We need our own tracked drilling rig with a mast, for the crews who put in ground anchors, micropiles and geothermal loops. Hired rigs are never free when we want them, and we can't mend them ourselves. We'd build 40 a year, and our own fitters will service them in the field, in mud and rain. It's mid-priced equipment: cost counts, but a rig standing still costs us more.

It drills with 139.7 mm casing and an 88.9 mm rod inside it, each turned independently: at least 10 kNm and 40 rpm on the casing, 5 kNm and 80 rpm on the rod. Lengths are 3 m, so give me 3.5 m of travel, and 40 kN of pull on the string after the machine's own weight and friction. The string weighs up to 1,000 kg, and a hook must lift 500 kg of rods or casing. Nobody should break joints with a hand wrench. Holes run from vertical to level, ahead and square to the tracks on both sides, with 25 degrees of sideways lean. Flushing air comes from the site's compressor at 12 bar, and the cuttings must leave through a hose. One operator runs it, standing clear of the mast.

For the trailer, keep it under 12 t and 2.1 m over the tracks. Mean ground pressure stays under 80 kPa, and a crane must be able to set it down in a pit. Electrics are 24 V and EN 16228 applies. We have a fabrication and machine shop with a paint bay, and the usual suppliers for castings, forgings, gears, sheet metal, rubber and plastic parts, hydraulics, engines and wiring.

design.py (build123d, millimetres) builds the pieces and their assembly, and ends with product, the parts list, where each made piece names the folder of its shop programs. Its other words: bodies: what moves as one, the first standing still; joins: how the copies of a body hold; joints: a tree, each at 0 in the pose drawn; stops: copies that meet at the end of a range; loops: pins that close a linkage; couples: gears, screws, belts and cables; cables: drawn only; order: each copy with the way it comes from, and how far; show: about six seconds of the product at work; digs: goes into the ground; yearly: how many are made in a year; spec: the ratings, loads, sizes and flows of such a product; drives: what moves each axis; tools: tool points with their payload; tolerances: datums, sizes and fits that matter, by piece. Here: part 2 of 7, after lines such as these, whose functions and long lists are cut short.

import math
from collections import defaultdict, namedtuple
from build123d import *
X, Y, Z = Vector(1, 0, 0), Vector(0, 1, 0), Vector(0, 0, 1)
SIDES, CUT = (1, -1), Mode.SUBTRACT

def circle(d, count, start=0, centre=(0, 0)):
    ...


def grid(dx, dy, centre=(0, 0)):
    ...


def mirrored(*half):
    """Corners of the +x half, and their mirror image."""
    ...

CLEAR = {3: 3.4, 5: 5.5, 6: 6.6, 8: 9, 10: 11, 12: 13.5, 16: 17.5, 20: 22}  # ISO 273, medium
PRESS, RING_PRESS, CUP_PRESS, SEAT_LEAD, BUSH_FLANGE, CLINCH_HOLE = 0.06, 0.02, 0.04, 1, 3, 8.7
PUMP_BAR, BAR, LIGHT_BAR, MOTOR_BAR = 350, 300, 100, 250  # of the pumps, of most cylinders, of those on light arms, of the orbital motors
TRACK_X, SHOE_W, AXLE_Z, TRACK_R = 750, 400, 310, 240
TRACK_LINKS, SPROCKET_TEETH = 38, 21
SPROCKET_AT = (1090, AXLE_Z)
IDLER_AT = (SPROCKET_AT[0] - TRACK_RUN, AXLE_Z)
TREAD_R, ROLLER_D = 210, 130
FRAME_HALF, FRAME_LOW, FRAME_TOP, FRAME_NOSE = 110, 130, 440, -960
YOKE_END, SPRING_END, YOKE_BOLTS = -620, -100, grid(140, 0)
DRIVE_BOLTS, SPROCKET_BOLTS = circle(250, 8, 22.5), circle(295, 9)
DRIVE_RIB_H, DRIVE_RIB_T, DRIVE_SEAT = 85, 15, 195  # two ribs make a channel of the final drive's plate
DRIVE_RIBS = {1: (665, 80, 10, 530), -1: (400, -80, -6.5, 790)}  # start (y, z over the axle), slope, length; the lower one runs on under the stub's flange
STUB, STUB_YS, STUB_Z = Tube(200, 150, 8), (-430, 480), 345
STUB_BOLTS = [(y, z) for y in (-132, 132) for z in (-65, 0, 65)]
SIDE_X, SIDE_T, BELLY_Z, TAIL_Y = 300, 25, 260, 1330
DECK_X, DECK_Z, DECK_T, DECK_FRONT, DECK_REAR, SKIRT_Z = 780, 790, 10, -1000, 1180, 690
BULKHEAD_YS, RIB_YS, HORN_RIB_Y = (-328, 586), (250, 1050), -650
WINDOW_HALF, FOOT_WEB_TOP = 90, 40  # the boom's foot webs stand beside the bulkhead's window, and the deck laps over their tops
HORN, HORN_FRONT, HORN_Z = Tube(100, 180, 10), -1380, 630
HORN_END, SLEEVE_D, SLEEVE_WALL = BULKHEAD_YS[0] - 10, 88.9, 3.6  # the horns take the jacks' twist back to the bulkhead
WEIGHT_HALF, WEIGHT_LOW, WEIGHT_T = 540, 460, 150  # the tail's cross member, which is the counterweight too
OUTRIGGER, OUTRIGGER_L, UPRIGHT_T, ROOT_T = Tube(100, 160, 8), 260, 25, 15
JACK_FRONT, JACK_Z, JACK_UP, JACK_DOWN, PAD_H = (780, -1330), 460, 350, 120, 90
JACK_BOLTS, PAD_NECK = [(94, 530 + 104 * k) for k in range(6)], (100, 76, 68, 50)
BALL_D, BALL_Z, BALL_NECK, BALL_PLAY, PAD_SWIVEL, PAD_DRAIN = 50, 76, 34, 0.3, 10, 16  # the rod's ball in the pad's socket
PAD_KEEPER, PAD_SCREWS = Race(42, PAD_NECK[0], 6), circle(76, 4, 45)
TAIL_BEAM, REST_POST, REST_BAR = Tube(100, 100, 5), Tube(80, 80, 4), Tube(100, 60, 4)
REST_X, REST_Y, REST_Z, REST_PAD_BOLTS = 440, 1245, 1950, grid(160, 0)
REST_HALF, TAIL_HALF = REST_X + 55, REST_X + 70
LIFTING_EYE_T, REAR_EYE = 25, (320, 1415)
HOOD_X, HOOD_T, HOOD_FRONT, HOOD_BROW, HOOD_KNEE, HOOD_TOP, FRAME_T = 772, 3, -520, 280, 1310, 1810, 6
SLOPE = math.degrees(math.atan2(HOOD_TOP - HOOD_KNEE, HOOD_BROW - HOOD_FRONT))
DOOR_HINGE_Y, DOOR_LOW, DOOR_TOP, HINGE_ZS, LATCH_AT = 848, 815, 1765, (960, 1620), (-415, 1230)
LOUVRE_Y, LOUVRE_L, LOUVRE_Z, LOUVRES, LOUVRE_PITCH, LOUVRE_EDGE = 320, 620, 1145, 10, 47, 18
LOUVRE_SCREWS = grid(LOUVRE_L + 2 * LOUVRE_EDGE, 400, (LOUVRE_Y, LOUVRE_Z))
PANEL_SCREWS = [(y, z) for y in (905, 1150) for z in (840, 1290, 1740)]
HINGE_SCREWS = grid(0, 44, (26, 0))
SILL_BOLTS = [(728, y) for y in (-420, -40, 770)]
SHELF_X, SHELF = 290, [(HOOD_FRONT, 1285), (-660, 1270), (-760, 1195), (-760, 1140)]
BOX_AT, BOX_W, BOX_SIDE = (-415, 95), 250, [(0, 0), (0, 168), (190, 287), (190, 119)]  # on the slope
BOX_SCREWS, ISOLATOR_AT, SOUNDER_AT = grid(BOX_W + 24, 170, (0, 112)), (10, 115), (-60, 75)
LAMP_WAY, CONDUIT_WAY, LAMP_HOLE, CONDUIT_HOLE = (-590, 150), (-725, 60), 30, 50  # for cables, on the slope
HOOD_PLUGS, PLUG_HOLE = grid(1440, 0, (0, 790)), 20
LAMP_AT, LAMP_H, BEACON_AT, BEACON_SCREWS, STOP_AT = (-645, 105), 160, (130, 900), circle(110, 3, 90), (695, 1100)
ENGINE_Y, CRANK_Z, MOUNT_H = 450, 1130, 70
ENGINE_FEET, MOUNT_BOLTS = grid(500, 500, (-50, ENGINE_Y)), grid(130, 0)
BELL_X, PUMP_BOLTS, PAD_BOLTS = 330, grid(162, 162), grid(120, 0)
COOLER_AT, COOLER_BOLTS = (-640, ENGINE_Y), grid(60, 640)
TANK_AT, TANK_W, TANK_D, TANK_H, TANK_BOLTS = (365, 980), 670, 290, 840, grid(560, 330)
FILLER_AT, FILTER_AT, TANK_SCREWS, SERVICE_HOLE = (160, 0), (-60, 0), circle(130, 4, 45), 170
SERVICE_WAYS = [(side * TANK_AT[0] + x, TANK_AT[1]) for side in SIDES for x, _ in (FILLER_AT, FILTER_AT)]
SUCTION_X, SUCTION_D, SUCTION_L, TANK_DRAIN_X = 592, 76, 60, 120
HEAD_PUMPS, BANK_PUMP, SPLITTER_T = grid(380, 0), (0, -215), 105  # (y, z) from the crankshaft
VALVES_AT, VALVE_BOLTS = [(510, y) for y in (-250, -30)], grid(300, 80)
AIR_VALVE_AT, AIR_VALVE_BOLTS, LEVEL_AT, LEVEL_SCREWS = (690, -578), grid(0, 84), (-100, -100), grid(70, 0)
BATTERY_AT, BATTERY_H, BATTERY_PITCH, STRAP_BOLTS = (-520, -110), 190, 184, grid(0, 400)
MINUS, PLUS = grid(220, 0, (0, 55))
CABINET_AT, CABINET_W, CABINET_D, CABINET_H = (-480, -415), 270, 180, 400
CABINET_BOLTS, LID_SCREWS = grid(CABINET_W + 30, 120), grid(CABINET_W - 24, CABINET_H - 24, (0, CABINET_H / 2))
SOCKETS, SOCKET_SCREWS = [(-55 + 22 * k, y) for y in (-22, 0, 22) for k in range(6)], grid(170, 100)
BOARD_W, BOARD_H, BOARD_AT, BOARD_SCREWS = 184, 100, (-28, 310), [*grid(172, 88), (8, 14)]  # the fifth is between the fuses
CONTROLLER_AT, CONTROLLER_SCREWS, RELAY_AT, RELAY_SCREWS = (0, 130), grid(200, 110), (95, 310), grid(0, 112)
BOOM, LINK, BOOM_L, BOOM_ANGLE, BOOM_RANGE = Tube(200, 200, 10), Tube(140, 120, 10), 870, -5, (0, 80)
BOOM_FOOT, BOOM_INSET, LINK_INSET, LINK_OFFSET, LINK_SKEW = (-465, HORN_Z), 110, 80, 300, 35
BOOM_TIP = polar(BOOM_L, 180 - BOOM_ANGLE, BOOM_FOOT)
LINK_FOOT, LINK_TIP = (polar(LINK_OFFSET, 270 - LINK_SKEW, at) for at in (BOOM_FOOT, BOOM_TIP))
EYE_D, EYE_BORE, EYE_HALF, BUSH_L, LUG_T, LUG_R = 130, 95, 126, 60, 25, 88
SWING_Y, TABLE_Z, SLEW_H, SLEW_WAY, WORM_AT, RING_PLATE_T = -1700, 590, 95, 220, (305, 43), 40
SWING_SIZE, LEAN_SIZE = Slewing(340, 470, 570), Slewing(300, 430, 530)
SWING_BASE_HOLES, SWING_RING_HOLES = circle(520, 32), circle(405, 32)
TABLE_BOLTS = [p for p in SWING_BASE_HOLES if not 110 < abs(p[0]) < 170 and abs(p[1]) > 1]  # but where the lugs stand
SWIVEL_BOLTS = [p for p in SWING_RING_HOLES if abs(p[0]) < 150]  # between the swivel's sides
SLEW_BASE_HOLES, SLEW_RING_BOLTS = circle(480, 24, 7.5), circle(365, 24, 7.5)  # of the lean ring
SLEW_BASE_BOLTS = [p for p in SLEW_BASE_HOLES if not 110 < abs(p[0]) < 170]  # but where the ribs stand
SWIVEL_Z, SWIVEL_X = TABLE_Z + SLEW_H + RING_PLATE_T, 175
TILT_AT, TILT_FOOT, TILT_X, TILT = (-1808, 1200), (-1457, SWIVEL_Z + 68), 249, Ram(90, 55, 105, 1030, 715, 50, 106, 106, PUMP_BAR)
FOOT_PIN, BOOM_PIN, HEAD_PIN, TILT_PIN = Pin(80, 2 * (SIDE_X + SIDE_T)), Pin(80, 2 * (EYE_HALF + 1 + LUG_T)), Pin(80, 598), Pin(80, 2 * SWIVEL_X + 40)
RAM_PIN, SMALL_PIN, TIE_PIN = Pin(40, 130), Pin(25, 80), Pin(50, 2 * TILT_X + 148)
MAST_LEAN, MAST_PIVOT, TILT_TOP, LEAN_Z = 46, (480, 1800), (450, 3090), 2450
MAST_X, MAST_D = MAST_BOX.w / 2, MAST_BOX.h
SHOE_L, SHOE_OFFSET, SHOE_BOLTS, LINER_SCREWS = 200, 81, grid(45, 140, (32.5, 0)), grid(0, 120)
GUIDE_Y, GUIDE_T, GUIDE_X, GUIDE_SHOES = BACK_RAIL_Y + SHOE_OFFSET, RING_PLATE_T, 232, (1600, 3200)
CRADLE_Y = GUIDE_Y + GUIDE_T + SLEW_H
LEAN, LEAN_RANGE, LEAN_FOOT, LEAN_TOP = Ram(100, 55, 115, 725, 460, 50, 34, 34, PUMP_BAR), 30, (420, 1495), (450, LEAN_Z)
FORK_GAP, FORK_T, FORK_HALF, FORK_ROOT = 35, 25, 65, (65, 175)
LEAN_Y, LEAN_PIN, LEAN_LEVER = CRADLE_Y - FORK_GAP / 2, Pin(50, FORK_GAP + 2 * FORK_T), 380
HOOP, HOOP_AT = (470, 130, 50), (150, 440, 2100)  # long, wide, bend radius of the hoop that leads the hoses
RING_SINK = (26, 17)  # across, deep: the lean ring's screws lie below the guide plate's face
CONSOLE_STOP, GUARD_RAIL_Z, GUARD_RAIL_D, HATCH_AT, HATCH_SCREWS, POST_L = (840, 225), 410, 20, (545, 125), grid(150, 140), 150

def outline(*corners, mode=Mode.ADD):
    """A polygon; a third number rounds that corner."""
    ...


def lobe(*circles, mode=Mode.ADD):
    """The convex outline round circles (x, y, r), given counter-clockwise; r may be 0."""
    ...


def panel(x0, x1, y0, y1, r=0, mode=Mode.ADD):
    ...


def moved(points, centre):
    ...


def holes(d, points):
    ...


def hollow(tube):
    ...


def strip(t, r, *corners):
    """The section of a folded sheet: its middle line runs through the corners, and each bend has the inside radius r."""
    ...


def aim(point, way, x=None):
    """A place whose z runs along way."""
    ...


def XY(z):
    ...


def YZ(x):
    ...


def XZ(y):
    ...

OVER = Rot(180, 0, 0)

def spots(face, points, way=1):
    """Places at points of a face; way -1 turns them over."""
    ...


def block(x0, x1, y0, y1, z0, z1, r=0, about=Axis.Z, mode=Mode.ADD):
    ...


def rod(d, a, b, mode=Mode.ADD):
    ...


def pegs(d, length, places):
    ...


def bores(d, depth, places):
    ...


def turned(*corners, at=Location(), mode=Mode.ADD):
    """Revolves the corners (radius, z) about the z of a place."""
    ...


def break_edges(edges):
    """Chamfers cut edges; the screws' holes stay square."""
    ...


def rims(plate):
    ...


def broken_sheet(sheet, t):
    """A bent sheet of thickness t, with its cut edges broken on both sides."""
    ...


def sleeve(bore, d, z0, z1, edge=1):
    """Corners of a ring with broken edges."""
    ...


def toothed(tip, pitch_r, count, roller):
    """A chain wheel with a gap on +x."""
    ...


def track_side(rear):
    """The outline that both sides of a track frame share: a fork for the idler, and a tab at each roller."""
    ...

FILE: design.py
def make_inner_track_plate():
    with BuildPart() as p:
        with BuildSketch():
            low, high = AXLE_Z - DRIVE_SEAT, AXLE_Z + DRIVE_SEAT
            track_side([(880, FRAME_LOW + 20), (1200, low, 20), (1260, 250, 60), (1260, 370, 60), (1200, high, 20), (860, FRAME_TOP + 15, 20), (840, FRAME_TOP)])
            holes(200, [SPROCKET_AT])
            holes(CLEAR[16], moved(DRIVE_BOLTS, SPROCKET_AT))
            holes(20, [p for y in STUB_YS for p in moved(STUB_BOLTS, (y, STUB_Z))])
        extrude(amount=20)
        break_edges(rims(p))
    return p.part


def make_drive_rib(length):
    with BuildPart() as p:
        with BuildSketch():
            outline((0, 0), (length, 0), (length, 15), (length - 170, DRIVE_RIB_H, 60), (120, DRIVE_RIB_H, 60), (0, 15))
        extrude(amount=DRIVE_RIB_T)
        break_edges(rims(p))
    return p.part


def make_upper_drive_rib():
    return make_drive_rib(DRIVE_RIBS[1][3])


def make_lower_drive_rib():
    return make_drive_rib(DRIVE_RIBS[-1][3])


def make_track_top():
    with BuildPart() as p:
        with BuildSketch():
            panel(-FRAME_HALF - 6, FRAME_HALF + 6, -650, 830)
        extrude(amount=10)
        break_edges(rims(p))
    return p.part


def make_track_bulkhead():
    with BuildPart() as p:
        with BuildSketch():
            panel(-FRAME_HALF, FRAME_HALF, 255, FRAME_TOP)
            holes(CLEAR[16], moved(YOKE_BOLTS, (0, AXLE_Z)))
        extrude(amount=20)
    return p.part


def make_track_skid():
    with BuildPart() as p:
        with BuildSketch():
            outline((-300, 0), (500, 0), (420, 69, 60), (-220, 69, 60))
        extrude(amount=20)
        break_edges(rims(p))
    return p.part


def make_track_roller():
    with BuildPart() as p:
        half = [(10, 75), (10, FRAME_HALF), (25, FRAME_HALF), (25, 97), (77, 97), (77, 86), (ROLLER_D / 2, 82), (ROLLER_D / 2, 40), (50, 35)]
        turned((0, 75), *half, *((r, -z) for r, z in reversed(half)), (0, -75))
    return p.part


def make_idler_wheel():
    with BuildPart() as p:
        half = [(25, 78), (50, 78), (60, 15), (180, 15), (190, 75), (TREAD_R, 75), (TREAD_R, 43), (TREAD_R + 8, 40)]
        turned(*half, *((r, -z) for r, z in reversed(half)))
    return p.part


YOKE_FACE = spots(XZ(YOKE_END - IDLER_AT[0]), YOKE_BOLTS, -1)


def make_idler_yoke():
    with BuildPart() as p:
        end = YOKE_END - IDLER_AT[0]
        block(-FRAME_HALF + 0.5, FRAME_HALF - 0.5, -60, end, -40, 40)
        block(-79, 79, -60, end - 35, -40, 40, mode=CUT)
        for side in SIDES:
            block(*sorted((side * 100, side * (FRAME_HALF + 12))), -60, 80, -24.7, 24.7)
        rod(49.9, (-80, 0, 0), (80, 0, 0))
        bores(16, 30, YOKE_FACE)
    return p.part


ADJUSTER_FACE = spots(XY(SPRING_END - YOKE_END), YOKE_BOLTS)


def make_track_adjuster():
    with BuildPart() as p:
        end = SPRING_END - YOKE_END
        block(-90, 90, -40, 40, 0, 20)
        block(-90, 90, -40, 40, end - 25, end)
        turned((0, 20), (32, 20), *(c for z in range(180, 480, 38) for c in ((32, z), (52, z + 5), (52, z + 21), (32, z + 26))), (32, end - 25), (0, end - 25))
        bores(CLEAR[16], 20, spots(XY(20), YOKE_BOLTS))
        bores(16, 25, ADJUSTER_FACE)
    return p.part


TRAVEL_DRIVE = "track final drive: piston motor, planetary gearbox 50:1, spring brake, 9 kNm"


def make_travel_motor():
    with BuildPart() as p:
        turned((0, -170), (80, -170), (99, -120), (99, 0), (145, 0), (145, 22), (60, 22), (60, 200), (0, 200))
        block(-60, 60, -45, 45, -215, -165, 10)
        bores(16, 22, spots(XY(0), DRIVE_BOLTS, -1))
    return p.part


def make_travel_hub():
    with BuildPart() as p:
        turned((60.05, 23), (125, 23), (125, 65), (168, 65), (168, 90), (125, 90), (125, 240), (118, 250), (0, 250), (0, 201), (60.05, 201))
        pegs(16, 6, spots(XY(250), circle(200, 12)))
        pegs(30, 5, [XY(250)])
        bores(16, 25, spots(XY(90), SPROCKET_BOLTS))
    return p.part


def make_track_sprocket():
    with BuildPart() as p:
        with BuildSketch():
            toothed(TRACK_R + 12, TRACK_R, SPROCKET_TEETH, 40.05)
            holes(250.2, [(0, 0)])
            holes(CLEAR[16], SPROCKET_BOLTS)
        extrude(amount=40)
        turned(*sleeve(2 * TREAD_R - 20, 2 * TREAD_R - 0.1, -50, 90))  # the rim on which the links lie
    return p.part


# Chassis
def make_chassis_side():
    with BuildPart() as p:
        with BuildSketch():
            top = DECK_Z - DECK_T
            outline((-1150, 470), (-850, BELLY_Z, 100), (1000, BELLY_Z, 100), (TAIL_Y, 480), (TAIL_Y, top - TAIL_BEAM.h), (DECK_REAR + 5, top - TAIL_BEAM.h), (DECK_REAR + 5, top), (DECK_FRONT, top), (-1150, 730))
            holes(FOOT_PIN.d, [LINK_FOOT])
            holes(BOOM_PIN.d + 6, [BOOM_FOOT])  # way for the boom's pin
            holes(140, [(880, 520)])  # way for the travel hoses
        extrude(amount=SIDE_T)
        break_edges(rims(p))
    return p.part


def make_chassis_bulkhead():
    with BuildPart() as p:
        with BuildSketch():
            panel(-SIDE_X, SIDE_X, BELLY_Z + 20, DECK_Z - DECK_T)
            panel(-WINDOW_HALF, WINDOW_HALF, 440, 660, 60, CUT)
        extrude(amount=12)
    return p.part


def make_foot_web():
    with BuildPart() as p:
        with BuildSketch():
            low, top, back = BELLY_Z + 20, DECK_Z - DECK_T, BULKHEAD_YS[0] - 12
            lobe((LINK_FOOT[0] - 80, low, 0), (back, low, 0), (back, top, 0), (back - FOOT_WEB_TOP, top, 0), (*BOOM_FOOT, LUG_R), (*LINK_FOOT, LUG_R))
            holes(FOOT_PIN.d, [BOOM_FOOT, LINK_FOOT])
        extrude(amount=LUG_T)
        break_edges(rims(p))
    return p.part


def make_foot_boss():
    with BuildPart() as p:
        with BuildSketch():
            Circle(LUG_R)
            holes(FOOT_PIN.d, [(0, 0)])
        extrude(amount=LUG_T)
    return p.part


def make_belly_plate():
    with BuildPart() as p:
        with BuildSketch():
            panel(-SIDE_X, SIDE_X, -730, 650)
            holes(60, [(0, 400)])
        extrude(amount=10)
        break_edges(rims(p))
    return p.part


def make_track_stub():
    with BuildPart() as p:
        with BuildSketch():
            hollow(STUB)
        extrude(amount=TRACK_X - FRAME_HALF - 40 - SIDE_X - SIDE_T)
    return p.part


def make_stub_flange():
    with BuildPart() as p:
        with BuildSketch():
            RectangleRounded(320, 190, 15)
            holes(CLEAR[20], STUB_BOLTS)
            holes(80, [(0, 0)])
        extrude(amount=20)
        break_edges(rims(p))
    return p.part


def make_deck_rib():
    with BuildPart() as p:
        with BuildSketch():
            top = DECK_Z - DECK_T
            outline((SIDE_X + SIDE_T, 540), (520, 660), (745, 710), (745, top), (SIDE_X + SIDE_T, top))
        extrude(amount=10)
        break_edges(rims(p))
    return p.part


def make_horn_rib():
    with BuildPart() as p:
        with BuildSketch():
            top, x, z = DECK_Z - DECK_T, SIDE_X + SIDE_T, HORN_Z + HORN.h / 2
            outline((x, z), (x + HORN.w, z), (x + HORN.w, 590), (520, 660), (745, 710), (745, top), (x, top))
        extrude(amount=10)
        break_edges(rims(p))
    return p.part


def make_horn():
    with BuildPart() as p:
        with BuildSketch():
            hollow(HORN)
        extrude(amount=HORN_END - HORN_FRONT)
        break_edges(rims(p))
        bores(round(SLEEVE_D), HORN.w, [YZ(HORN.w / 2) * Pos(0, BOOM_FOOT[0] - HORN_FRONT)])
    return p.part


def make_horn_sleeve():
    """Closes the horn round the way for the boom's pin."""
    with BuildPart() as p:
        with BuildSketch():
            Circle(SLEEVE_D / 2)
            holes(SLEEVE_D - 2 * SLEEVE_WALL, [(0, 0)])
        extrude(amount=HORN.w + 8)
    return p.part


def make_horn_cap():
    with BuildPart() as p:
        with BuildSketch():
            RectangleRounded(HORN.w - 6, HORN.h - 6, 2 * HORN.wall - 3)
        extrude(amount=8)
    return p.part


def make_outrigger():
    with BuildPart() as p:
        with BuildSketch():
            hollow(OUTRIGGER)
        extrude(amount=OUTRIGGER_L)
    return p.part


def make_outrigger_flange():
    with BuildPart() as p:
        with BuildSketch():
            RectangleRounded(230, 220, 20)
        extrude(amount=ROOT_T)
    return p.part


def make_outrigger_rib():
    with BuildPart() as p:
        with BuildSketch():
            outline((0, 0), (118, 0), (118, UPRIGHT_T), (0, 60))
        extrude(amount=12)
    return p.part


def make_jack_upright():
    with BuildPart() as p:
        with BuildSketch():
            outline((65, 480), (220, 480), (220, 740), (135, 1095, 15), (65, 1095))
            holes(16, JACK_BOLTS)
        extrude(amount=UPRIGHT_T)
        break_edges(rims(p))
    return p.part


def make_tail_beam():
    with BuildPart() as p:
        with BuildSketch():
            hollow(TAIL_BEAM)
        extrude(amount=2 * TAIL_HALF)
        break_edges(rims(p))
    return p.part


def make_tail_weight():
    with BuildPart() as p:
        with BuildSketch():
            panel(-WEIGHT_HALF, WEIGHT_HALF, WEIGHT_LOW, DECK_Z - DECK_T, 20)
        extrude(amount=WEIGHT_T)
    return p.part


def make_rest_post():
    with BuildPart() as p:
        with BuildSketch():
            hollow(REST_POST)
        extrude(amount=REST_Z - DECK_Z + DECK_T)
    return p.part


def make_rest_bar():
    with BuildPart() as p:
        with BuildSketch():
            hollow(REST_BAR)
        extrude(amount=2 * REST_HALF)
    return p.part


def make_rest_seat():
    with BuildPart() as p:
        with BuildSketch():
            Rectangle(240, 80)
            holes(8, REST_PAD_BOLTS)
        extrude(amount=10)
    return p.part


def make_lifting_eye():
    """For a shackle of 6.5 t."""
    with BuildPart() as p:
        with BuildSketch():
            lobe((0, -30, 0), (50, 0, 40), (0, 30, 0))
            holes(32, [(50, 0)])
        extrude(amount=LIFTING_EYE_T)
    return p.part


def make_lashing_eye():
    with BuildPart() as p:
        with BuildSketch():
            lobe((0, -26, 0), (45, 0, 34), (0, 26, 0))
            holes(32, [(45, 0)])
        extrude(amount=15)
    return p.part


def make_rest_cap():
    with BuildPart() as p:
        with BuildSketch():
            RectangleRounded(REST_BAR.w, REST_BAR.h, 8)
        extrude(amount=6)
    return p.part


def make_rest_pad():
    with BuildPart() as p:
        block(-120, 120, -40, 40, 0, 40, 12, Axis.X)
        bores(24, 32, spots(XY(40), REST_PAD_BOLTS))
        bores(CLEAR[8], 8, spots(XY(8), REST_PAD_BOLTS))
    return p.part


DECK_THREADS = {
    8: moved(CABINET_BOLTS, CABINET_AT) + moved(AIR_VALVE_BOLTS, AIR_VALVE_AT) + moved(LEVEL_SCREWS, LEVEL_AT),
    10: [(s * x, y) for s in SIDES for x, y in SILL_BOLTS] + moved(COOLER_BOLTS, COOLER_AT) + [p for at in VALVES_AT for p in moved(VALVE_BOLTS, at)] + [p for at in ENGINE_FEET for p in moved(MOUNT_BOLTS, at)] + [p for s in SIDES for p in moved(TANK_BOLTS, (s * TANK_AT[0], TANK_AT[1]))],
}


def bent_deck():
    with BuildPart() as p:
        x, z = DECK_X - DECK_T / 2, DECK_Z - DECK_T / 2
        with BuildSketch(Plane.XZ.offset(-DECK_REAR)):
            strip(DECK_T, 15, (-x, SKIRT_Z), (-x, z), (x, z), (x, SKIRT_Z))
        extrude(amount=DECK_REAR - DECK_FRONT)
        block(-SIDE_X, SIDE_X, DECK_FRONT - 50, BULKHEAD_YS[0] - 12 - FOOT_WEB_TOP, SKIRT_Z, DECK_Z, 30, mode=CUT)  # the boom's bay
        block(-150, 150, 740, 790, SKIRT_Z, DECK_Z, 20, mode=CUT)  # way for the travel hoses
        bores(70, DECK_T, [Pos(side * TANK_AT[0] + TANK_DRAIN_X, TANK_AT[1], DECK_Z) for side in SIDES])  # under the tanks' drains
        for d, points in DECK_THREADS.items():
            bores(d, DECK_T, spots(XY(DECK_Z), points))
    return p.part


def make_deck():
    return broken_sheet(bent_deck(), DECK_T)


JACK = f"outrigger jack cylinder 80/50 x {JACK_UP + JACK_DOWN} with ball end {BALL_D}, check valve and pressure switch, {BAR} bar"


def make_jack_barrel():
    with BuildPart() as p:
        turned((25.05, 0), (48, 0), (48, 45), (62, 45), (62, 65), (55, 65), (55, 237), (62, 237), (62, 257), (55, 257), (55, 640), (68, 640), (68, 660), (30, 668), (0, 668), (0, 110 + JACK_UP + JACK_DOWN), (40, 110 + JACK_UP + JACK_DOWN), (40, 60), (25.05, 60))
        block(50, 125, -10, 10, 20, 630)
        block(-95, -50, -30, 30, 320, 420, 6)
        block(-105, -45, -34, 34, 420, 445, 6)  # the valve's cover
        bores(CLEAR[16], 20, spots(XZ(-10) * Pos(0, -JACK_Z), JACK_BOLTS))
    return p.part


def make_jack_rod():
    """The ball's middle is at the origin."""
    with BuildPart() as p:
        piston, neck = JACK_Z - BALL_Z + 60 + JACK_DOWN, BALL_NECK / 2
        Sphere(BALL_D / 2)
        turned((0, 0), (neck, 0), (neck, 28), (25, 40), (25, piston), (39.95, piston), (39.95, piston + 50), (0, piston + 50))
    return p.part


SOCKET_R, SOCKET_Z, PAD_BOSS = (BALL_D + BALL_PLAY) / 2, BALL_Z + BALL_PLAY / 2, PAD_NECK[0] / 2
PAD_BLANK = [(PAD_DRAIN / 2, 0), (97, 0), (100, 3), (100, 25), (PAD_BOSS, 46), (PAD_BOSS, PAD_H - 1), (PAD_BOSS - 1, PAD_H), (SOCKET_R + 1, PAD_H), (SOCKET_R, PAD_H - 1), (SOCKET_R, SOCKET_Z)]


def make_jack_pad():
    """The socket is packed with grease, and drains through the sole."""
    with BuildPart() as p:
        turned(*PAD_BLANK, (PAD_DRAIN / 2, SOCKET_Z))
        with Locations(XY(SOCKET_Z)):
            Sphere(SOCKET_R, mode=CUT)
        d, root, top, low = PAD_NECK
        turned((root / 2, low), (d / 2, low), (d / 2, top), (root / 2, top), mode=CUT)
        bores(8, 12, spots(XY(PAD_H), PAD_SCREWS))
    return p.part


def make_pad_keeper():
    """Two of them close round the ball's neck."""
    with BuildPart() as p:
        with BuildSketch():
            r = PAD_KEEPER.outer / 2
            Circle(r)
            holes(PAD_KEEPER.bore, [(0, 0)])
            holes(CLEAR[8], PAD_SCREWS)
            panel(-r, r, -r, 0.5, mode=CUT)
        extrude(amount=PAD_KEEPER.width)
    return p.part


# Hood
def hood_side(inset, front, low, rear):
    """The hood's side, set in from its roof and slope."""
    drop = inset / math.cos(math.radians(SLOPE))
    brow = HOOD_BROW + (drop - inset) / math.tan(math.radians(SLOPE))
    return [(front, low, 8), (rear, low, 8), (rear, HOOD_TOP - inset, 8), (brow, HOOD_TOP - inset, 8), (front, HOOD_KNEE + (front - HOOD_FRONT) * math.tan(math.radians(SLOPE)) - drop, 8)]


DOOR_NUTS = [(DOOR_HINGE_Y - y, z + dz) for z in HINGE_ZS for y, dz in HINGE_SCREWS]
PANEL_HOLE = 22.5  # IEC 60947-5-1, for bushes M22 x 1
ON_SLOPE = Pos(0, HOOD_FRONT, HOOD_KNEE) * Rot(SLOPE, 0, 0)
ROOF_NUTS = spots(XY(HOOD_TOP), moved(BEACON_SCREWS, BEACON_AT)) + spots(ON_SLOPE, moved(BOX_SCREWS, BOX_AT))


def make_hood_frame():
    with BuildPart() as p:
        with BuildSketch():
            outline(*hood_side(0, HOOD_FRONT, DECK_Z, DECK_REAR))
            outline(*hood_side(75, LATCH_AT[0] - 40, DOOR_LOW + 30, DOOR_HINGE_Y - 50), mode=CUT)
            panel(945, 1110, 900, 1690, 30, CUT)
            holes(22, DOOR_NUTS)
            holes(6, PANEL_SCREWS + [p for z in HINGE_ZS for p in moved(HINGE_SCREWS, (DOOR_HINGE_Y, z))])
        extrude(amount=FRAME_T)
        break_edges(rims(p))
    return p.part


def bent_hood_roof():
    with BuildPart() as p:
        with BuildSketch(Plane.YZ):
            foot, brow = ON_SLOPE * Pos(0, 0, -HOOD_T / 2), HOOD_BROW + HOOD_T / 2 * math.tan(math.radians(SLOPE / 2))
            strip(HOOD_T, 20, (foot.position.Y, foot.position.Z), (brow, HOOD_TOP - HOOD_T / 2), (DECK_REAR, HOOD_TOP - HOOD_T / 2))
        extrude(amount=HOOD_X, both=True)
        bores(CLINCH_HOLE, HOOD_T, ROOF_NUTS)
        bores(SERVICE_HOLE, HOOD_T, spots(XY(HOOD_TOP), SERVICE_WAYS))  # over the fillers and filters
        bores(LAMP_HOLE, HOOD_T, spots(XY(HOOD_TOP), [BEACON_AT]) + spots(ON_SLOPE, [LAMP_WAY]))
        bores(CONDUIT_HOLE, HOOD_T, spots(ON_SLOPE, [CONDUIT_WAY]))
        bores(PLUG_HOLE, HOOD_T, spots(ON_SLOPE, HOOD_PLUGS))
        bores(100, HOOD_T, spots(XY(HOOD_TOP), [(520, 640)]) + spots(ON_SLOPE, [(BOX_AT[0], BOX_AT[1] + 112)]))
    return p.part


def make_hood_roof():
    return broken_sheet(bent_hood_roof(), HOOD_T)


def make_hood_back():
    with BuildPart() as p:
        with BuildSketch():
            panel(-HOOD_X, HOOD_X, DECK_Z, HOOD_TOP - HOOD_T)
            for x, z in [(x, 1670 + 30 * k) for x in (-450, 0, 450) for k in range(4)]:  # vents
                panel(x - 180, x + 180, z, z + 14, 7, CUT)
        extrude(amount=HOOD_T)
        break_edges(rims(p))
    return p.part


def make_hood_front():
    with BuildPart() as p:
        with BuildSketch():
            top = HOOD_KNEE - HOOD_T * math.cos(math.radians(SLOPE))
            outline((620, DECK_Z), (HOOD_X, DECK_Z), (HOOD_X, top), (140, top), (140, 1200), (620, 1200, 30))
            holes(PANEL_HOLE, [STOP_AT])
        extrude(amount=HOOD_T)
        break_edges(rims(p))
    return p.part


def make_hood_sill():
    with BuildPart() as p:
        with BuildSketch():
            panel(712, HOOD_X, HOOD_FRONT + 15, DECK_REAR - 15)
            holes(CLEAR[10], SILL_BOLTS)
        extrude(amount=FRAME_T)
    return p.part


def bent_hood_shelf():
    with BuildPart() as p:
        with BuildSketch(Plane.YZ):
            strip(HOOD_T, 6, (HOOD_FRONT - 0.2, SHELF[0][1]), *SHELF[1:])
        extrude(amount=HOOD_X - SHELF_X - 2 * HOOD_T)
    return p.part


def make_hood_shelf():
    return broken_sheet(bent_hood_shelf(), HOOD_T)


def make_shelf_end():
    with BuildPart() as p:
        with BuildSketch():
            outline(*[(y - 3 * (y < HOOD_FRONT), z + 3) for y, z in SHELF[:-1]], (SHELF[-1][0] - 3, SHELF[-1][1]), (HOOD_FRONT, SHELF[-1][1]))
        extrude(amount=HOOD_T)
    return p.part


def make_side_panel():
    with BuildPart() as p:
        with BuildSketch():
            panel(DOOR_HINGE_Y + 4, DECK_REAR - 8, DOOR_LOW, DOOR_TOP, 8)
            holes(CLEAR[6], PANEL_SCREWS + [p for z in HINGE_ZS for p in moved(HINGE_SCREWS, (DOOR_HINGE_Y, z))])
        extrude(amount=HOOD_T)
        break_edges(rims(p))
    return p.part


def make_door():
    with BuildPart() as p:
        with BuildSketch():
            outline(*hood_side(HOOD_TOP - DOOR_TOP, HOOD_FRONT + 20, DOOR_LOW, DOOR_HINGE_Y - 4))
            panel(LOUVRE_Y - LOUVRE_L / 2 - 1, LOUVRE_Y + LOUVRE_L / 2 + 1, LOUVRE_Z - 242, LOUVRE_Z + 242, 3, CUT)
            holes(CLINCH_HOLE, DOOR_NUTS)
            holes(CLEAR[6], LOUVRE_SCREWS)
            holes(PANEL_HOLE, [LATCH_AT])
        extrude(amount=HOOD_T)
        break_edges(rims(p))
    return p.part


RAIL_NUTS = spots(XZ(0), grid(0, 400, (LOUVRE_EDGE, 0)))


def make_louvre_rail():
    with BuildPart() as p:
        with BuildSketch():
            strip(HOOD_T, 3, (36, HOOD_T / 2), (HOOD_T / 2, HOOD_T / 2), (HOOD_T / 2, 36))
        extrude(amount=250, both=True)
        bores(CLINCH_HOLE, HOOD_T, RAIL_NUTS)
    return p.part


def make_louvre_slat():
    with BuildPart() as p:
        with BuildSketch():
            Rectangle(LOUVRE_L, 40)
        extrude(amount=2)
        break_edges(rims(p))
    return p.part


HINGE = "screw-on door hinge 70 with a hold-open detent and a stop at 90 degrees"


def make_hinge_leaf():
    """The axis is z, and the panel lies at y = 8."""
    with BuildPart() as p:
        block(0, 38, 4, 8, -12, 12)
        block(9, 38, 4, 8, -35, 35)
        turned((0, -35), (2.95, -35), (2.95, -12), (8, -12), (8, 12), (2.95, 12), (2.95, 35), (0, 35))
        block(-4, 2, -18, 0, -8, 8)
        bores(CLEAR[6], 4, spots(XZ(4), HINGE_SCREWS))
    return p.part


def make_door_leaf():
    with BuildPart() as p:
        block(-38, -9, 4, 8, -35, 35)
        for z in (-35, 12.1):
            block(-10, 0, 4, 8, z, z + 22.9)
            rod(16, (0, 0, z), (0, 0, z + 22.9))
        rod(6, (0, 0, -35), (0, 0, 35), CUT)
        bores(CLEAR[6], 4, spots(XZ(4), [(-x, z) for x, z in HINGE_SCREWS]))
    return p.part


TONGUE_AT = HOOD_T + FRAME_T


def make_latch_body():
    with BuildPart() as p:
        turned((6, -8), (11, -8), (11, 0), (15, 0), (15, 4), (6, 4))
    return p.part


def make_latch_key():
    with BuildPart() as p:
        block(-4.2, 4.2, -4.2, 4.2, -TONGUE_AT - 4, -TONGUE_AT)
        rod(11.9, (0, 0, -TONGUE_AT), (0, 0, 6))
        rod(20, (0, 0, 4.1), (0, 0, 8))
        block(-5, 5, -20, 20, 6, 22, 4)
        bores(6, 12, [XY(-TONGUE_AT - 4) * OVER])
    return p.part


def make_latch_tongue():
    with BuildPart() as p:
        with BuildSketch():
            panel(-55, 12, -10, 10, 5)
            Rectangle(8.5, 8.5, mode=CUT)
        extrude(amount=4)
    return p.part


def make_box_base():
    with BuildPart() as p:
        with BuildSketch():
            panel(-BOX_W / 2 - 22, BOX_W / 2 + 22, -10, 240, 8)
            holes(CLEAR[6], BOX_SCREWS)
            holes(100, [(0, 112)])
        extrude(amount=HOOD_T)
    return p.part


def make_box_wrap():
    with BuildPart() as p:
        with BuildSketch(Plane.YZ):
            strip(2, 3, (1, 1.3), (1, BOX_SIDE[1][1] - 1), (BOX_SIDE[2][0] - 1, BOX_SIDE[2][1] - 2), (BOX_SIDE[3][0] - 1, BOX_SIDE[3][1] - 0.2))
        extrude(amount=BOX_W / 2 - 2, both=True)
        bores(PANEL_HOLE, 2, spots(XZ(0), [ISOLATOR_AT, SOUNDER_AT]))
    return p.part


def make_box_side():
    with BuildPart() as p:
        with BuildSketch():
            outline(*BOX_SIDE[:3], (BOX_SIDE[3][0], BOX_SIDE[3][0] * math.tan(math.radians(SLOPE))))
        extrude(amount=2)
    return p.part


def make_isolator():
    with BuildPart() as p:
        turned((0, -45), (10, -45), (10, -14), (11, -14), (11, 0), (20, 0), (20, 8), (0, 8))
        block(-5, 5, -18, 18, 8, 26, 3)
    return p.part


def make_sounder():
    with BuildPart() as p:
        turned((0, -35), (10, -35), (10, -14), (11, -14), (11, 0), (14, 0), (13, 8), (0, 8))
    return p.part


def make_stop_button():
    with BuildPart() as p:
        turned((0, -45), (10, -45), (10, -14), (11, -14), (11, 0), (15, 0), (15, 12), (10, 12), (10, 20), (20, 20), (18, 32), (0, 34))
    return p.part


def make_post_foot():
    with BuildPart() as p:
        with BuildSketch():
            Circle(40)
        extrude(amount=6)
    return p.part


def make_post_collar():
    with BuildPart() as p:
        with BuildSketch():
            RectangleRounded(100, 50, 10)
            holes(25.2, [(0, 0)])
        extrude(amount=8)
    return p.part


def make_slope_post():
    with BuildPart() as p:
        Cylinder(12.5, 2 * LAMP_H)
        split(bisect_by=Plane(Rot(SLOPE, 0, 0)))
        bores(10, 22, [XY(LAMP_H)])
    return p.part


def make_lamp_post():
    with BuildPart() as p:
        rod(25, (0, 0, 0), (0, 0, POST_L))
        bores(10, 22, [XY(POST_L)])
    return p.part


def make_work_lamp():
    with BuildPart() as p:
        rod(10, (0, 0, -16), (0, 0, 0))
        rod(28, (0, 0, 0), (0, 0, 25))
        turned((0, -35), (30, -35), (52, -5), (56, 25), (56, 35), (48, 35), (48, 32), (0, 32), at=aim((0, 0, 65), -Y))
    return p.part


def make_beacon():
    with BuildPart() as p:
        turned((0, 0), (65, 0), (65, 6), (46, 6), (44, 90), (34, 108), (0, 112))
        bores(CLEAR[6], 6, spots(XY(6), BEACON_SCREWS))
    return p.part


# Power pack
ENGINE_PADS = {"silencer": aim((BELL_X - 60, 0, 250), Z, Y), "filter": aim((-150, -215, 250), -Y)}
ENGINE_FOOT_Z = DECK_Z + MOUNT_H - CRANK_Z

def make_engine():
    """The crankshaft runs along x."""
    with BuildPart() as p:
        block(-380, 220, -150, 150, -130, 290, 30, Axis.X)  # block
        block(-340, 150, -115, 115, -300, -130, 25)  # sump
        block(-370, 200, -115, 115, 290, 400, 15)  # head
        block(-355, 185, -85, 85, 400, 465, 28, Axis.X)  # rocker cover
        turned((0, 220), (225, 220), (225, 280), (150, BELL_X), (63.6, BELL_X), (63.6, BELL_X - 14), (0, BELL_X - 14), at=YZ(0))  # flywheel housing, SAE C pilot
        block(210, BELL_X - 30, -90, 90, 150, 250)
        block(-240, -60, -215, -110, 190, 310, 10, Axis.Y)  # intake
        rod(70, (-320, 160, 330), (150, 160, 330))  # exhaust manifold
        rod(160, (-60, 215, 290), (90, 215, 290))  # turbocharger
        rod(140, (-400, 205, 90), (-230, 205, 90))  # alternator
        rod(110, (0, -190, -20), (230, -190, -20))  # starter
        rod(170, (-420, 0, 0), (-380, 0, 0))
        rod(110, (-530, 0, 60), (-380, 0, 60))
        add([aim((-500, 0, 60), X) * Rot(0, 0, 360 * k / 7) * Rot(25, 0, 0) * Solid.make_box(220, 90, 4, Plane((25, -45, -2))) for k in range(7)])  # fan
        for x, y in ENGINE_FEET:
            side = 1 if y > ENGINE_Y else -1
            block(x - 40, x + 40, *sorted((side * 140, side * 285)), ENGINE_FOOT_Z, ENGINE_FOOT_Z + 15)
            block(x - 40, x + 40, *sorted((side * 140, side * 165)), ENGINE_FOOT_Z, -60)
        bores(CLEAR[16], 15, spots(Pos(0, -ENGINE_Y, ENGINE_FOOT_Z + 15), ENGINE_FEET))
        bores(16, 28, spots(YZ(BELL_X), PUMP_BOLTS))
        bores(10, 20, [s for pad in ENGINE_PADS.values() for s in spots(pad, PAD_BOLTS)])
    return p.part


def make_engine_mount():
    with BuildPart() as p:
        with BuildSketch():
            lobe((0, -20, 30), (65, 0, 18), (0, 20, 30), (-65, 0, 18))
            holes(CLEAR[10], MOUNT_BOLTS)
        extrude(amount=6)
        turned((0, 6), (46, 6), (36, MOUNT_H), (8, MOUNT_H), (8, MOUNT_H - 30), (0, MOUNT_H - 30))
    return p.part


def make_pump_stack():
    """A splitter box with a closed-circuit pump for each head, and under them the pump for the valve banks."""
    with BuildPart() as p:
        turned((0, -12), (63.5, -12), (63.5, 0), (0, 0))
        with BuildSketch():
            lobe((*HEAD_PUMPS[0], 105), (*BANK_PUMP, 95), (*HEAD_PUMPS[1], 105), (0, 0, 135))
        extrude(amount=SPLITTER_T)
        for x, y in HEAD_PUMPS:
            block(x - 90, x + 90, y - 90, y + 90, SPLITTER_T, SPLITTER_T + 270, 35)
            block(x - 45, x + 45, y + 80, y + 130, SPLITTER_T + 20, SPLITTER_T + 110, 8)  # control
        pegs(170, 250, [Pos(*BANK_PUMP, SPLITTER_T)])
        bores(CLEAR[16], SPLITTER_T, spots(XY(SPLITTER_T), PUMP_BOLTS))
    return p.part


def make_silencer():
    """Stands on the flywheel housing; its x runs along the rig's y."""
    with BuildPart() as p:
        block(-80, 80, -30, 30, 0, 8)
        block(-35, 35, -250, 20, 8, 60)
        rod(200, (-260, -250, 130), (260, -250, 130))
        rod(80, (190, -250, 130), (190, -250, 490))
        rod(74, (190, -250, 300), (190, -250, 490), CUT)
        bores(CLEAR[10], 8, spots(XY(8), PAD_BOLTS))
    return p.part


def make_air_filter():
    with BuildPart() as p:
        block(-80, 80, -30, 30, 0, 8)
        block(-35, 35, -130, 25, 8, 60)
        turned((0, -190), (85, -190), (100, -170), (100, 130), (106, 130), (106, 190), (0, 200), at=aim((0, -145, 125), X))
        bores(CLEAR[10], 8, spots(XY(8), PAD_BOLTS))
    return p.part


def make_cooler():
    with BuildPart() as p:
        block(-55, 55, -345, 345, 0, 8)
        block(-55, 55, -295, 295, 8, 760)
        for z in range(100, 680, 40):
            block(-55, -47, -265, 265, z, z + 22, mode=CUT)
        turned((255, 55), (275, 55), (262, 170), (255, 170), at=aim((0, 0, CRANK_Z + 60 - DECK_Z), X))
        bores(CLEAR[10], 8, spots(XY(8), COOLER_BOLTS))
    return p.part


def make_tank_base():
    with BuildPart() as p:
        with BuildSketch():
            RectangleRounded(TANK_W + 16, TANK_D + 76, 12)
            holes(CLEAR[10], TANK_BOLTS)
            holes(20, [(TANK_DRAIN_X, 0)])
        extrude(amount=6)
    return p.part


def make_tank_shell():
    """Two shells make the walls."""
    with BuildPart() as p:
        with BuildSketch():
            strip(3, 6, (-TANK_W / 2 + 3, -TANK_D / 2 + 1.5), (TANK_W / 2 - 1.5, -TANK_D / 2 + 1.5), (TANK_W / 2 - 1.5, TANK_D / 2))
        extrude(amount=TANK_H)
    return p.part


SUCTION_SEAT = XZ(-TANK_D / 2) * Pos(SUCTION_X - TANK_AT[0], CRANK_Z + BANK_PUMP[1] - DECK_Z - 6)


def make_suction_shell():
    with BuildPart() as p:
        add(make_tank_shell())
        bores(SUCTION_D - 6, 3, [SUCTION_SEAT])
    return p.part


def make_suction_stub():
    with BuildPart() as p:
        with BuildSketch():
            Circle(SUCTION_D / 2)
            holes(SUCTION_D - 6, [(0, 0)])
        extrude(amount=SUCTION_L)
    return p.part


def make_suction_valve():
    """Its socket is clamped on the stub, whose end is at z = 0."""
    with BuildPart() as p:
        r = SUCTION_D / 2
        turned((r, -40), (r + 8, -40), (r + 8, 0), (58, 5), (58, 65), (r, 70), (r, 90), (r - 4, 90), (r - 4, 0), (r, 0))
        rod(20, (0, 50, 35), (0, 80, 35))
        block(-12, 12, 80, 86, 20, 150)
    return p.part


def make_drain_boss():
    with BuildPart() as p:
        with BuildSketch():
            Circle(24)
            holes(18, [(0, 0)])
        extrude(amount=20)
    return p.part


def make_air_valve():
    with BuildPart() as p:
        block(-30, 30, -52, 52, 0, 6, 6)
        block(-30, 30, -30, 30, 6, 110, 6)
        pegs(40, 50, [XY(110)])  # solenoid
        turned((0, -50), (24, -50), (24, 60), (34, 64), (34, 85), (0, 85), at=YZ(0) * Pos(0, 60))
        rod(32, (-50, 0, 60), (85, 0, 60), CUT)
        bores(CLEAR[8], 6, spots(XY(6), AIR_VALVE_BOLTS))
    return p.part


def make_inclinometer():
    with BuildPart() as p:
        block(-45, 45, -30, 30, 0, 6, 6)
        block(-25, 25, -30, 30, 6, 34, 6)
        bores(CLEAR[8], 6, spots(XY(6), LEVEL_SCREWS))
    return p.part


def make_tank_top():
    with BuildPart() as p:
        with BuildSketch():
            RectangleRounded(TANK_W + 10, TANK_D + 10, 10)
            holes(92, [FILLER_AT, FILTER_AT])
            holes(6, moved(TANK_SCREWS, FILLER_AT) + moved(TANK_SCREWS, FILTER_AT))
        extrude(amount=6)
    return p.part


def make_tank_baffle():
    with BuildPart() as p:
        with BuildSketch():
            panel(-TANK_D / 2 + 3, TANK_D / 2 - 3, 0, 560)
            holes(160, [(0, 0)])
        extrude(amount=3)
    return p.part


def make_filler():
    with BuildPart() as p:
        turned((0, -150), (40, -150), (45, 0), (76, 0), (76, 5), (38, 5), (38, 25), (48, 25), (48, 60), (0, 65))
        bores(CLEAR[6], 5, spots(XY(5), TANK_SCREWS))
    return p.part


def make_tank_head():
    with BuildPart() as p:
        turned((0, -780), (22, -780), (22, -300), (45, -300), (45, 0), (76, 0), (76, 5), (52, 5), (52, 85), (0, 90))
        pegs(48, 45, [aim(Z * 45 + way * 40, way) for way in (-X, -Y)])
        bores(CLEAR[6], 5, spots(XY(5), TANK_SCREWS))
    return p.part


VALVE_PORTS = [(x, y) for x in range(-100, 101, 40) for y in (-25, 25)]


def make_valve_bank():
    with BuildPart() as p:
        block(-165, 165, -55, 55, 0, 12)
        block(-135, 135, -55, 55, 12, 120)
        for x in range(-100, 101, 40):
            rod(34, (x, -90, 60), (x, 90, 60))
            block(x - 19, x + 19, -50, 50, 120, 128)
        pegs(24, 35, spots(XY(128), VALVE_PORTS))
        bores(CLEAR[10], 12, spots(XY(12), VALVE_BOLTS))
    return p.part


def make_battery():
    with BuildPart() as p:
        block(-139, 139, -87.5, 87.5, 0, BATTERY_H, 6)
        pegs(18, 18, spots(XY(BATTERY_H), (MINUS, PLUS)))
    return p.part


def make_terminal_fuses():
    with BuildPart() as p:
        block(-16, 16, -100, 16, 0, 16, 6)
        for y in (-40, -80):
            block(-11, 11, y - 11, y + 11, 16, 40, 3)
        bores(18, 16, [XY(16)])
    return p.part


def make_battery_frame():
    with BuildPart() as p:
        with BuildSketch():
            RectangleRounded(320, 428, 15)
            with Locations(*grid(0, BATTERY_PITCH)):
                Rectangle(279, 176, mode=CUT)
            holes(8, STRAP_BOLTS)
        extrude(amount=12)
    return p.part


def make_battery_strap():
    with BuildPart() as p:
        with BuildSketch(Plane.YZ):
            strip(3, 3, (-214, 13.5), (-185, 13.5), (-185, BATTERY_H + 1.5), (185, BATTERY_H + 1.5), (185, 13.5), (214, 13.5))
        extrude(amount=25, both=True)
        bores(CLEAR[8], 3, spots(XY(15), STRAP_BOLTS))
    return p.part


CABINET_BACK = XZ(CABINET_D / 2 - 12)
CABINET_THREADS = {3: spots(CABINET_BACK, moved(BOARD_SCREWS, BOARD_AT)), 5: spots(CABINET_BACK, moved(CONTROLLER_SCREWS, CONTROLLER_AT) + moved(RELAY_SCREWS, RELAY_AT)), 6: spots(XZ(-CABINET_D / 2), LID_SCREWS) + spots(XY(CABINET_H), SOCKET_SCREWS)}


def make_cabinet():
    with BuildPart() as p:
        x, y = CABINET_W / 2, CABINET_D / 2
        block(-x, x, -y, y, 0, CABINET_H)
        block(-x + 2, x - 2, -y, y - 2, 2, CABINET_H - 2, mode=CUT)
        block(-x - 28, x + 28, -75, 75, 0, 2)
        pegs(22, 14, [at * OVER for at in CABINET_THREADS[6]])
        for d in (3, 5):
            pegs(2 * d + 1, 10, [at * OVER for at in CABINET_THREADS[d]])
        for d, places in CABINET_THREADS.items():
            bores(d, 10, places)
        bores(CLEAR[8], 2, spots(XY(2), CABINET_BOLTS))
        block(-70, 70, -45, 45, CABINET_H - 2, CABINET_H, 10, mode=CUT)
    return p.part


def make_socket_plate():
    with BuildPart() as p:
        block(-98, 98, -62, 62, 0, 4, 8)
        block(-68, 68, -35, 35, -22, 0, 4)
        pegs(20, 20, spots(XY(4), SOCKETS))
        bores(CLEAR[6], 4, spots(XY(4), SOCKET_SCREWS))
    return p.part


def make_cabinet_lid():
    with BuildPart() as p:
        block(-CABINET_W / 2, CABINET_W / 2, 0, CABINET_H, 0, 4, 6)
        bores(CLEAR[6], 4, spots(XY(4), LID_SCREWS))
    return p.part


def make_relay_board():
    with BuildPart() as p:
        with BuildSketch():
            Rectangle(BOARD_W, BOARD_H)
            holes(3.2, BOARD_SCREWS)
        extrude(amount=1.6)
    return p.part


def make_controller():
    with BuildPart() as p:
        block(-110, 110, -65, 65, 0, 5, 8)
        block(-90, 90, -65, 65, 5, 45, 8)
        block(-60, 60, 20, 55, 45, 62, 4)
        bores(CLEAR[5], 5, spots(XY(5), CONTROLLER_SCREWS))
    return p.part


def make_safety_relay():
    with BuildPart() as p:
        block(-12, 12, -63, 63, 0, 5)
        block(-12, 12, -48, 48, 5, 105)
        bores(CLEAR[5], 5, spots(XY(5), RELAY_SCREWS))
    return p.part


# Boom, swivel, cradle and guide
def make_boom_tube():
    with BuildPart() as p:
        with BuildSketch():
            hollow(BOOM)
        extrude(amount=BOOM_L - 2 * BOOM_INSET)
    return p.part


def make_boom_cheek():
    with BuildPart() as p:
        with BuildSketch():
            outline((-85, -82, 70), (85, -82, 70), (72, 280), (30, 390, 15), (-30, 390, 15), (-72, 280))
            holes(EYE_D + 0.4, [(0, 0)])
        extrude(amount=20)
        break_edges(rims(p))
    return p.part


def make_boom_cap():
    with BuildPart() as p:
        with BuildSketch():
            RectangleRounded(BOOM.w - 8, BOOM.h - 8, 16)
        extrude(amount=10)
    return p.part


def make_link_tube():
    with BuildPart() as p:
        with BuildSketch():
            hollow(LINK)
        extrude(amount=BOOM_L - 2 * LINK_INSET)
        break_edges(rims(p))
    return p.part


def make_link_cheek():
    with BuildPart() as p:
        with BuildSketch():
            lobe((0, 0, 85), (0, 380, 28))
            holes(EYE_D + 0.4, [(0, 0)])
        extrude(amount=20)
        break_edges(rims(p))
    return p.part


def make_head_lug():
    with BuildPart() as p:
        with BuildSketch():
            under = TABLE_Z - 25
            lobe((*LINK_TIP, LUG_R), (*BOOM_TIP, LUG_R), (SWING_Y - 255, under + 40, 0), (SWING_Y - 255, under - 50, 0))
            panel(SWING_Y - 300, SWING_Y + 272, under, under + 100, mode=CUT)
            holes(HEAD_PIN.d, [BOOM_TIP, LINK_TIP])
        extrude(amount=LUG_T)
        break_edges(rims(p))
    return p.part


def make_swing_table():
    with BuildPart() as p:
        with BuildSketch():
            RectangleRounded(620, 540, 30)
            Circle(SWING_SIZE.outer / 2)
            holes(CLEAR[16], TABLE_BOLTS)
            holes(SLEW_WAY, [(0, 0)])
        extrude(amount=25)
        break_edges(rims(p))
    return p.part


SLEW = f"slew drive 19 inch on a crossed-roller ring, tilting moment 190 kNm, two self-locking worms 104:1, orbital motors of 100 cm3 and 300 N m at {MOTOR_BAR} bar, CAN encoder"
SLEW_TORQUE = 2 * 300 * 104 * 0.35
LEAN_RING = "crossed-roller slewing ring 300 x 530 x 95, tilting moment 160 kNm"


def outer_ring(size):
    r, out = size.race / 2, size.outer / 2
    turned((r + 0.05, 0), (out, 0), (out, 82), (r + 0.05, 82), (r + 0.05, 52.1), (r + 8, 52.1), (r + 8, 31.9), (r + 0.05, 31.9))


def make_lean_ring():
    with BuildPart() as p:
        outer_ring(LEAN_SIZE)
        bores(16, 30, spots(XY(0), SLEW_BASE_HOLES, -1))
    return p.part


def make_slew_housing():
    with BuildPart() as p:
        outer_ring(SWING_SIZE)
        x, z = WORM_AT
        for side in SIDES:
            rod(80, (side * x, -180, z), (side * x, 180, z))
            block(side * x - 40, side * x + 40, -330, -180, z - 40, z + 40, 20, Axis.Y)
            block(*sorted((side * (SWING_SIZE.outer / 2 - 15), side * x)), -80, 80, 8, 78)
        rod(58, (x, 180, z), (x, 230, z))  # encoder
        bores(16, 30, spots(XY(0), SWING_BASE_HOLES, -1))
    return p.part


def make_slew_ring(size, bolts):
    with BuildPart() as p:
        bore, r = size.bore / 2, size.race / 2
        turned((bore, 5), (r, 5), (r, 32), (r + 7.9, 32), (r + 7.9, 52), (r, 52), (r, SLEW_H), (bore, SLEW_H))
        bores(16, 30, spots(XY(SLEW_H), bolts))
    return p.part


def make_swivel_base():
    with BuildPart() as p:
        with BuildSketch():
            outline(*mirrored((215, -235, 30), (325, 150, 30), (325, 318, 30)))
            holes(CLEAR[16], SWIVEL_BOLTS)
            holes(SLEW_WAY, [(0, 0)])
        extrude(amount=RING_PLATE_T)
        break_edges(rims(p))
    return p.part


def make_swivel_side():
    with BuildPart() as p:
        with BuildSketch():
            lobe((SWING_Y - 205, SWIVEL_Z, 0), (TILT_FOOT[0] + 64, SWIVEL_Z, 0), (*TILT_FOOT, 58), (*TILT_AT, 76))
            holes(TILT_PIN.d, [TILT_AT])
            holes(TIE_PIN.d, [TILT_FOOT])
            holes(110, [(SWING_Y - 50, 880)])
        extrude(amount=20)
        break_edges(rims(p))
    return p.part


def make_swivel_web():
    with BuildPart() as p:
        with BuildSketch():
            panel(-SWIVEL_X, SWIVEL_X, SWIVEL_Z, 940)
        extrude(amount=15)
        break_edges(rims(p))
    return p.part


CRADLE_TOP = TILT_TOP[1] + 120


def make_cradle_plate():
    with BuildPart() as p:
        with BuildSketch():
            outline(*mirrored((165, 1710, 10), (165, 2150), (275, 2320), (275, 2580), (200, 2720), (200, 2870), (326, 3000), (326, CRADLE_TOP + 30, 10)))
            holes(CLEAR[16], moved(SLEW_BASE_BOLTS, (0, LEAN_Z)))
            holes(SLEW_WAY, [(0, LEAN_Z)])
            panel(-70, 70, 2780, 3050, 60, CUT)
        extrude(amount=20)
        break_edges(rims(p))
    return p.part


def make_cradle_rib():
    with BuildPart() as p:
        with BuildSketch():
            back = CRADLE_Y + 20
            outline((back, 1710), (575, 1710, 70), (590, 2250), (500, CRADLE_TOP), (back, CRADLE_TOP))
            holes(EYE_D + 0.4, [MAST_PIVOT])
            holes(TIE_PIN.d + 4, [TILT_TOP])
        extrude(amount=25)
        break_edges(rims(p))
    return p.part


def make_cradle_web():
    with BuildPart() as p:
        with BuildSketch():
            panel(-125, 125, CRADLE_Y + 20, 530)
            holes(80, [(0, 468)])
        extrude(amount=12)
    return p.part


def make_cradle_top():
    with BuildPart() as p:
        with BuildSketch():
            outline(*mirrored((324, CRADLE_Y + 20), (324, 500, 15), (150, 510)))
        extrude(amount=20)
        break_edges(rims(p))
    return p.part


def make_cradle_lug():
    with BuildPart() as p:
        with BuildSketch():
            lobe((CRADLE_Y + 20, 3010, 0), (*TILT_TOP, 48), (495, CRADLE_TOP, 0), (CRADLE_Y + 20, CRADLE_TOP, 0))
            holes(TIE_PIN.d, [TILT_TOP])
        extrude(amount=20)
    return p.part


def make_lean_arm():
    with BuildPart() as p:
        with BuildSketch():
            (near, far), z = (LEAN_FOOT[0] - run for run in FORK_ROOT), LEAN_FOOT[1]
            outline((far - 10, z - 78, 10), (near, z - 78, 10), (near, z + 78, 10), (155, 2060, 10), (40, 2060, 10), (40, 1720, 10))
        extrude(amount=FORK_GAP)
        break_edges(rims(p))
    return p.part


def make_lean_fork():
    with BuildPart() as p:
        with BuildSketch():
            lobe((0, 0, 55), (FORK_HALF, FORK_ROOT[1], 0), (-FORK_HALF, FORK_ROOT[1], 0))
            holes(LEAN_PIN.d, [(0, 0)])
        extrude(amount=FORK_T)
    return p.part


def make_fork_block():
    with BuildPart() as p:
        with BuildSketch():
            panel(-FORK_HALF - 12, FORK_HALF + 12, FORK_ROOT[0], FORK_ROOT[1] + 12, 10)
        extrude(amount=FORK_GAP)
    return p.part


def make_hoop(long, wide, r):
    with BuildPart() as p:
        with BuildLine():
            FilletPolyline((0, 0), (long, 0), (long, wide), (0, wide), radius=r)
        with BuildSketch(Plane.YZ):
            Circle(GUARD_RAIL_D / 2)
        sweep()
    return p.part


def make_hose_hoop():
    return make_hoop(*HOOP)


def shoe_holes(rail_x, zs):
    return [(side * (rail_x + 20 + x), z + dz) for side in SIDES for z in zs for x, dz in SHOE_BOLTS]


def make_guide_plate():
    with BuildPart() as p:
        with BuildSketch():
            x, tip, low, high = GUIDE_X + 25, LEAN_TOP[0] + 90, GUIDE_SHOES[0] - 110, GUIDE_SHOES[1] + 110
            wing = (x, LEAN_Z - 130, 20), (tip, LEAN_Z - 60, 40), (tip, LEAN_Z + 205, 20), (x, LEAN_Z + 450, 60)
            outline((-x, low), (x, low), *wing, (x, high), (-x, high))
            holes(CLEAR[16], moved(SLEW_RING_BOLTS, (0, LEAN_Z)) + shoe_holes(MAST_X, GUIDE_SHOES))
            holes(SLEW_WAY, [(0, LEAN_Z)])
            holes(80, [LEAN_TOP])  # way for the pin's cap
            for z0, z1 in ((1620, 2180), (2740, 3180)):
                panel(-115, 115, z0, z1, 80, CUT)
        extrude(amount=GUIDE_T)
        break_edges(rims(p))
        bores(*RING_SINK, spots(XY(GUIDE_T), moved(SLEW_RING_BOLTS, (0, LEAN_Z))))
    return p.part


def make_guide_flange():
    with BuildPart() as p:
        with BuildSketch():
            back, (low, high) = GUIDE_Y, GUIDE_SHOES
            outline((back, low - 110), (back, high + 110), (180, high + 110), (180, high - 120), (105, 2950, 30), (105, 1850, 30), (180, low + 120), (180, low - 110))
            holes(30, [(170, 2380 + 110 * k) for k in range(5)])
        extrude(amount=25)
        break_edges(rims(p))
    return p.part
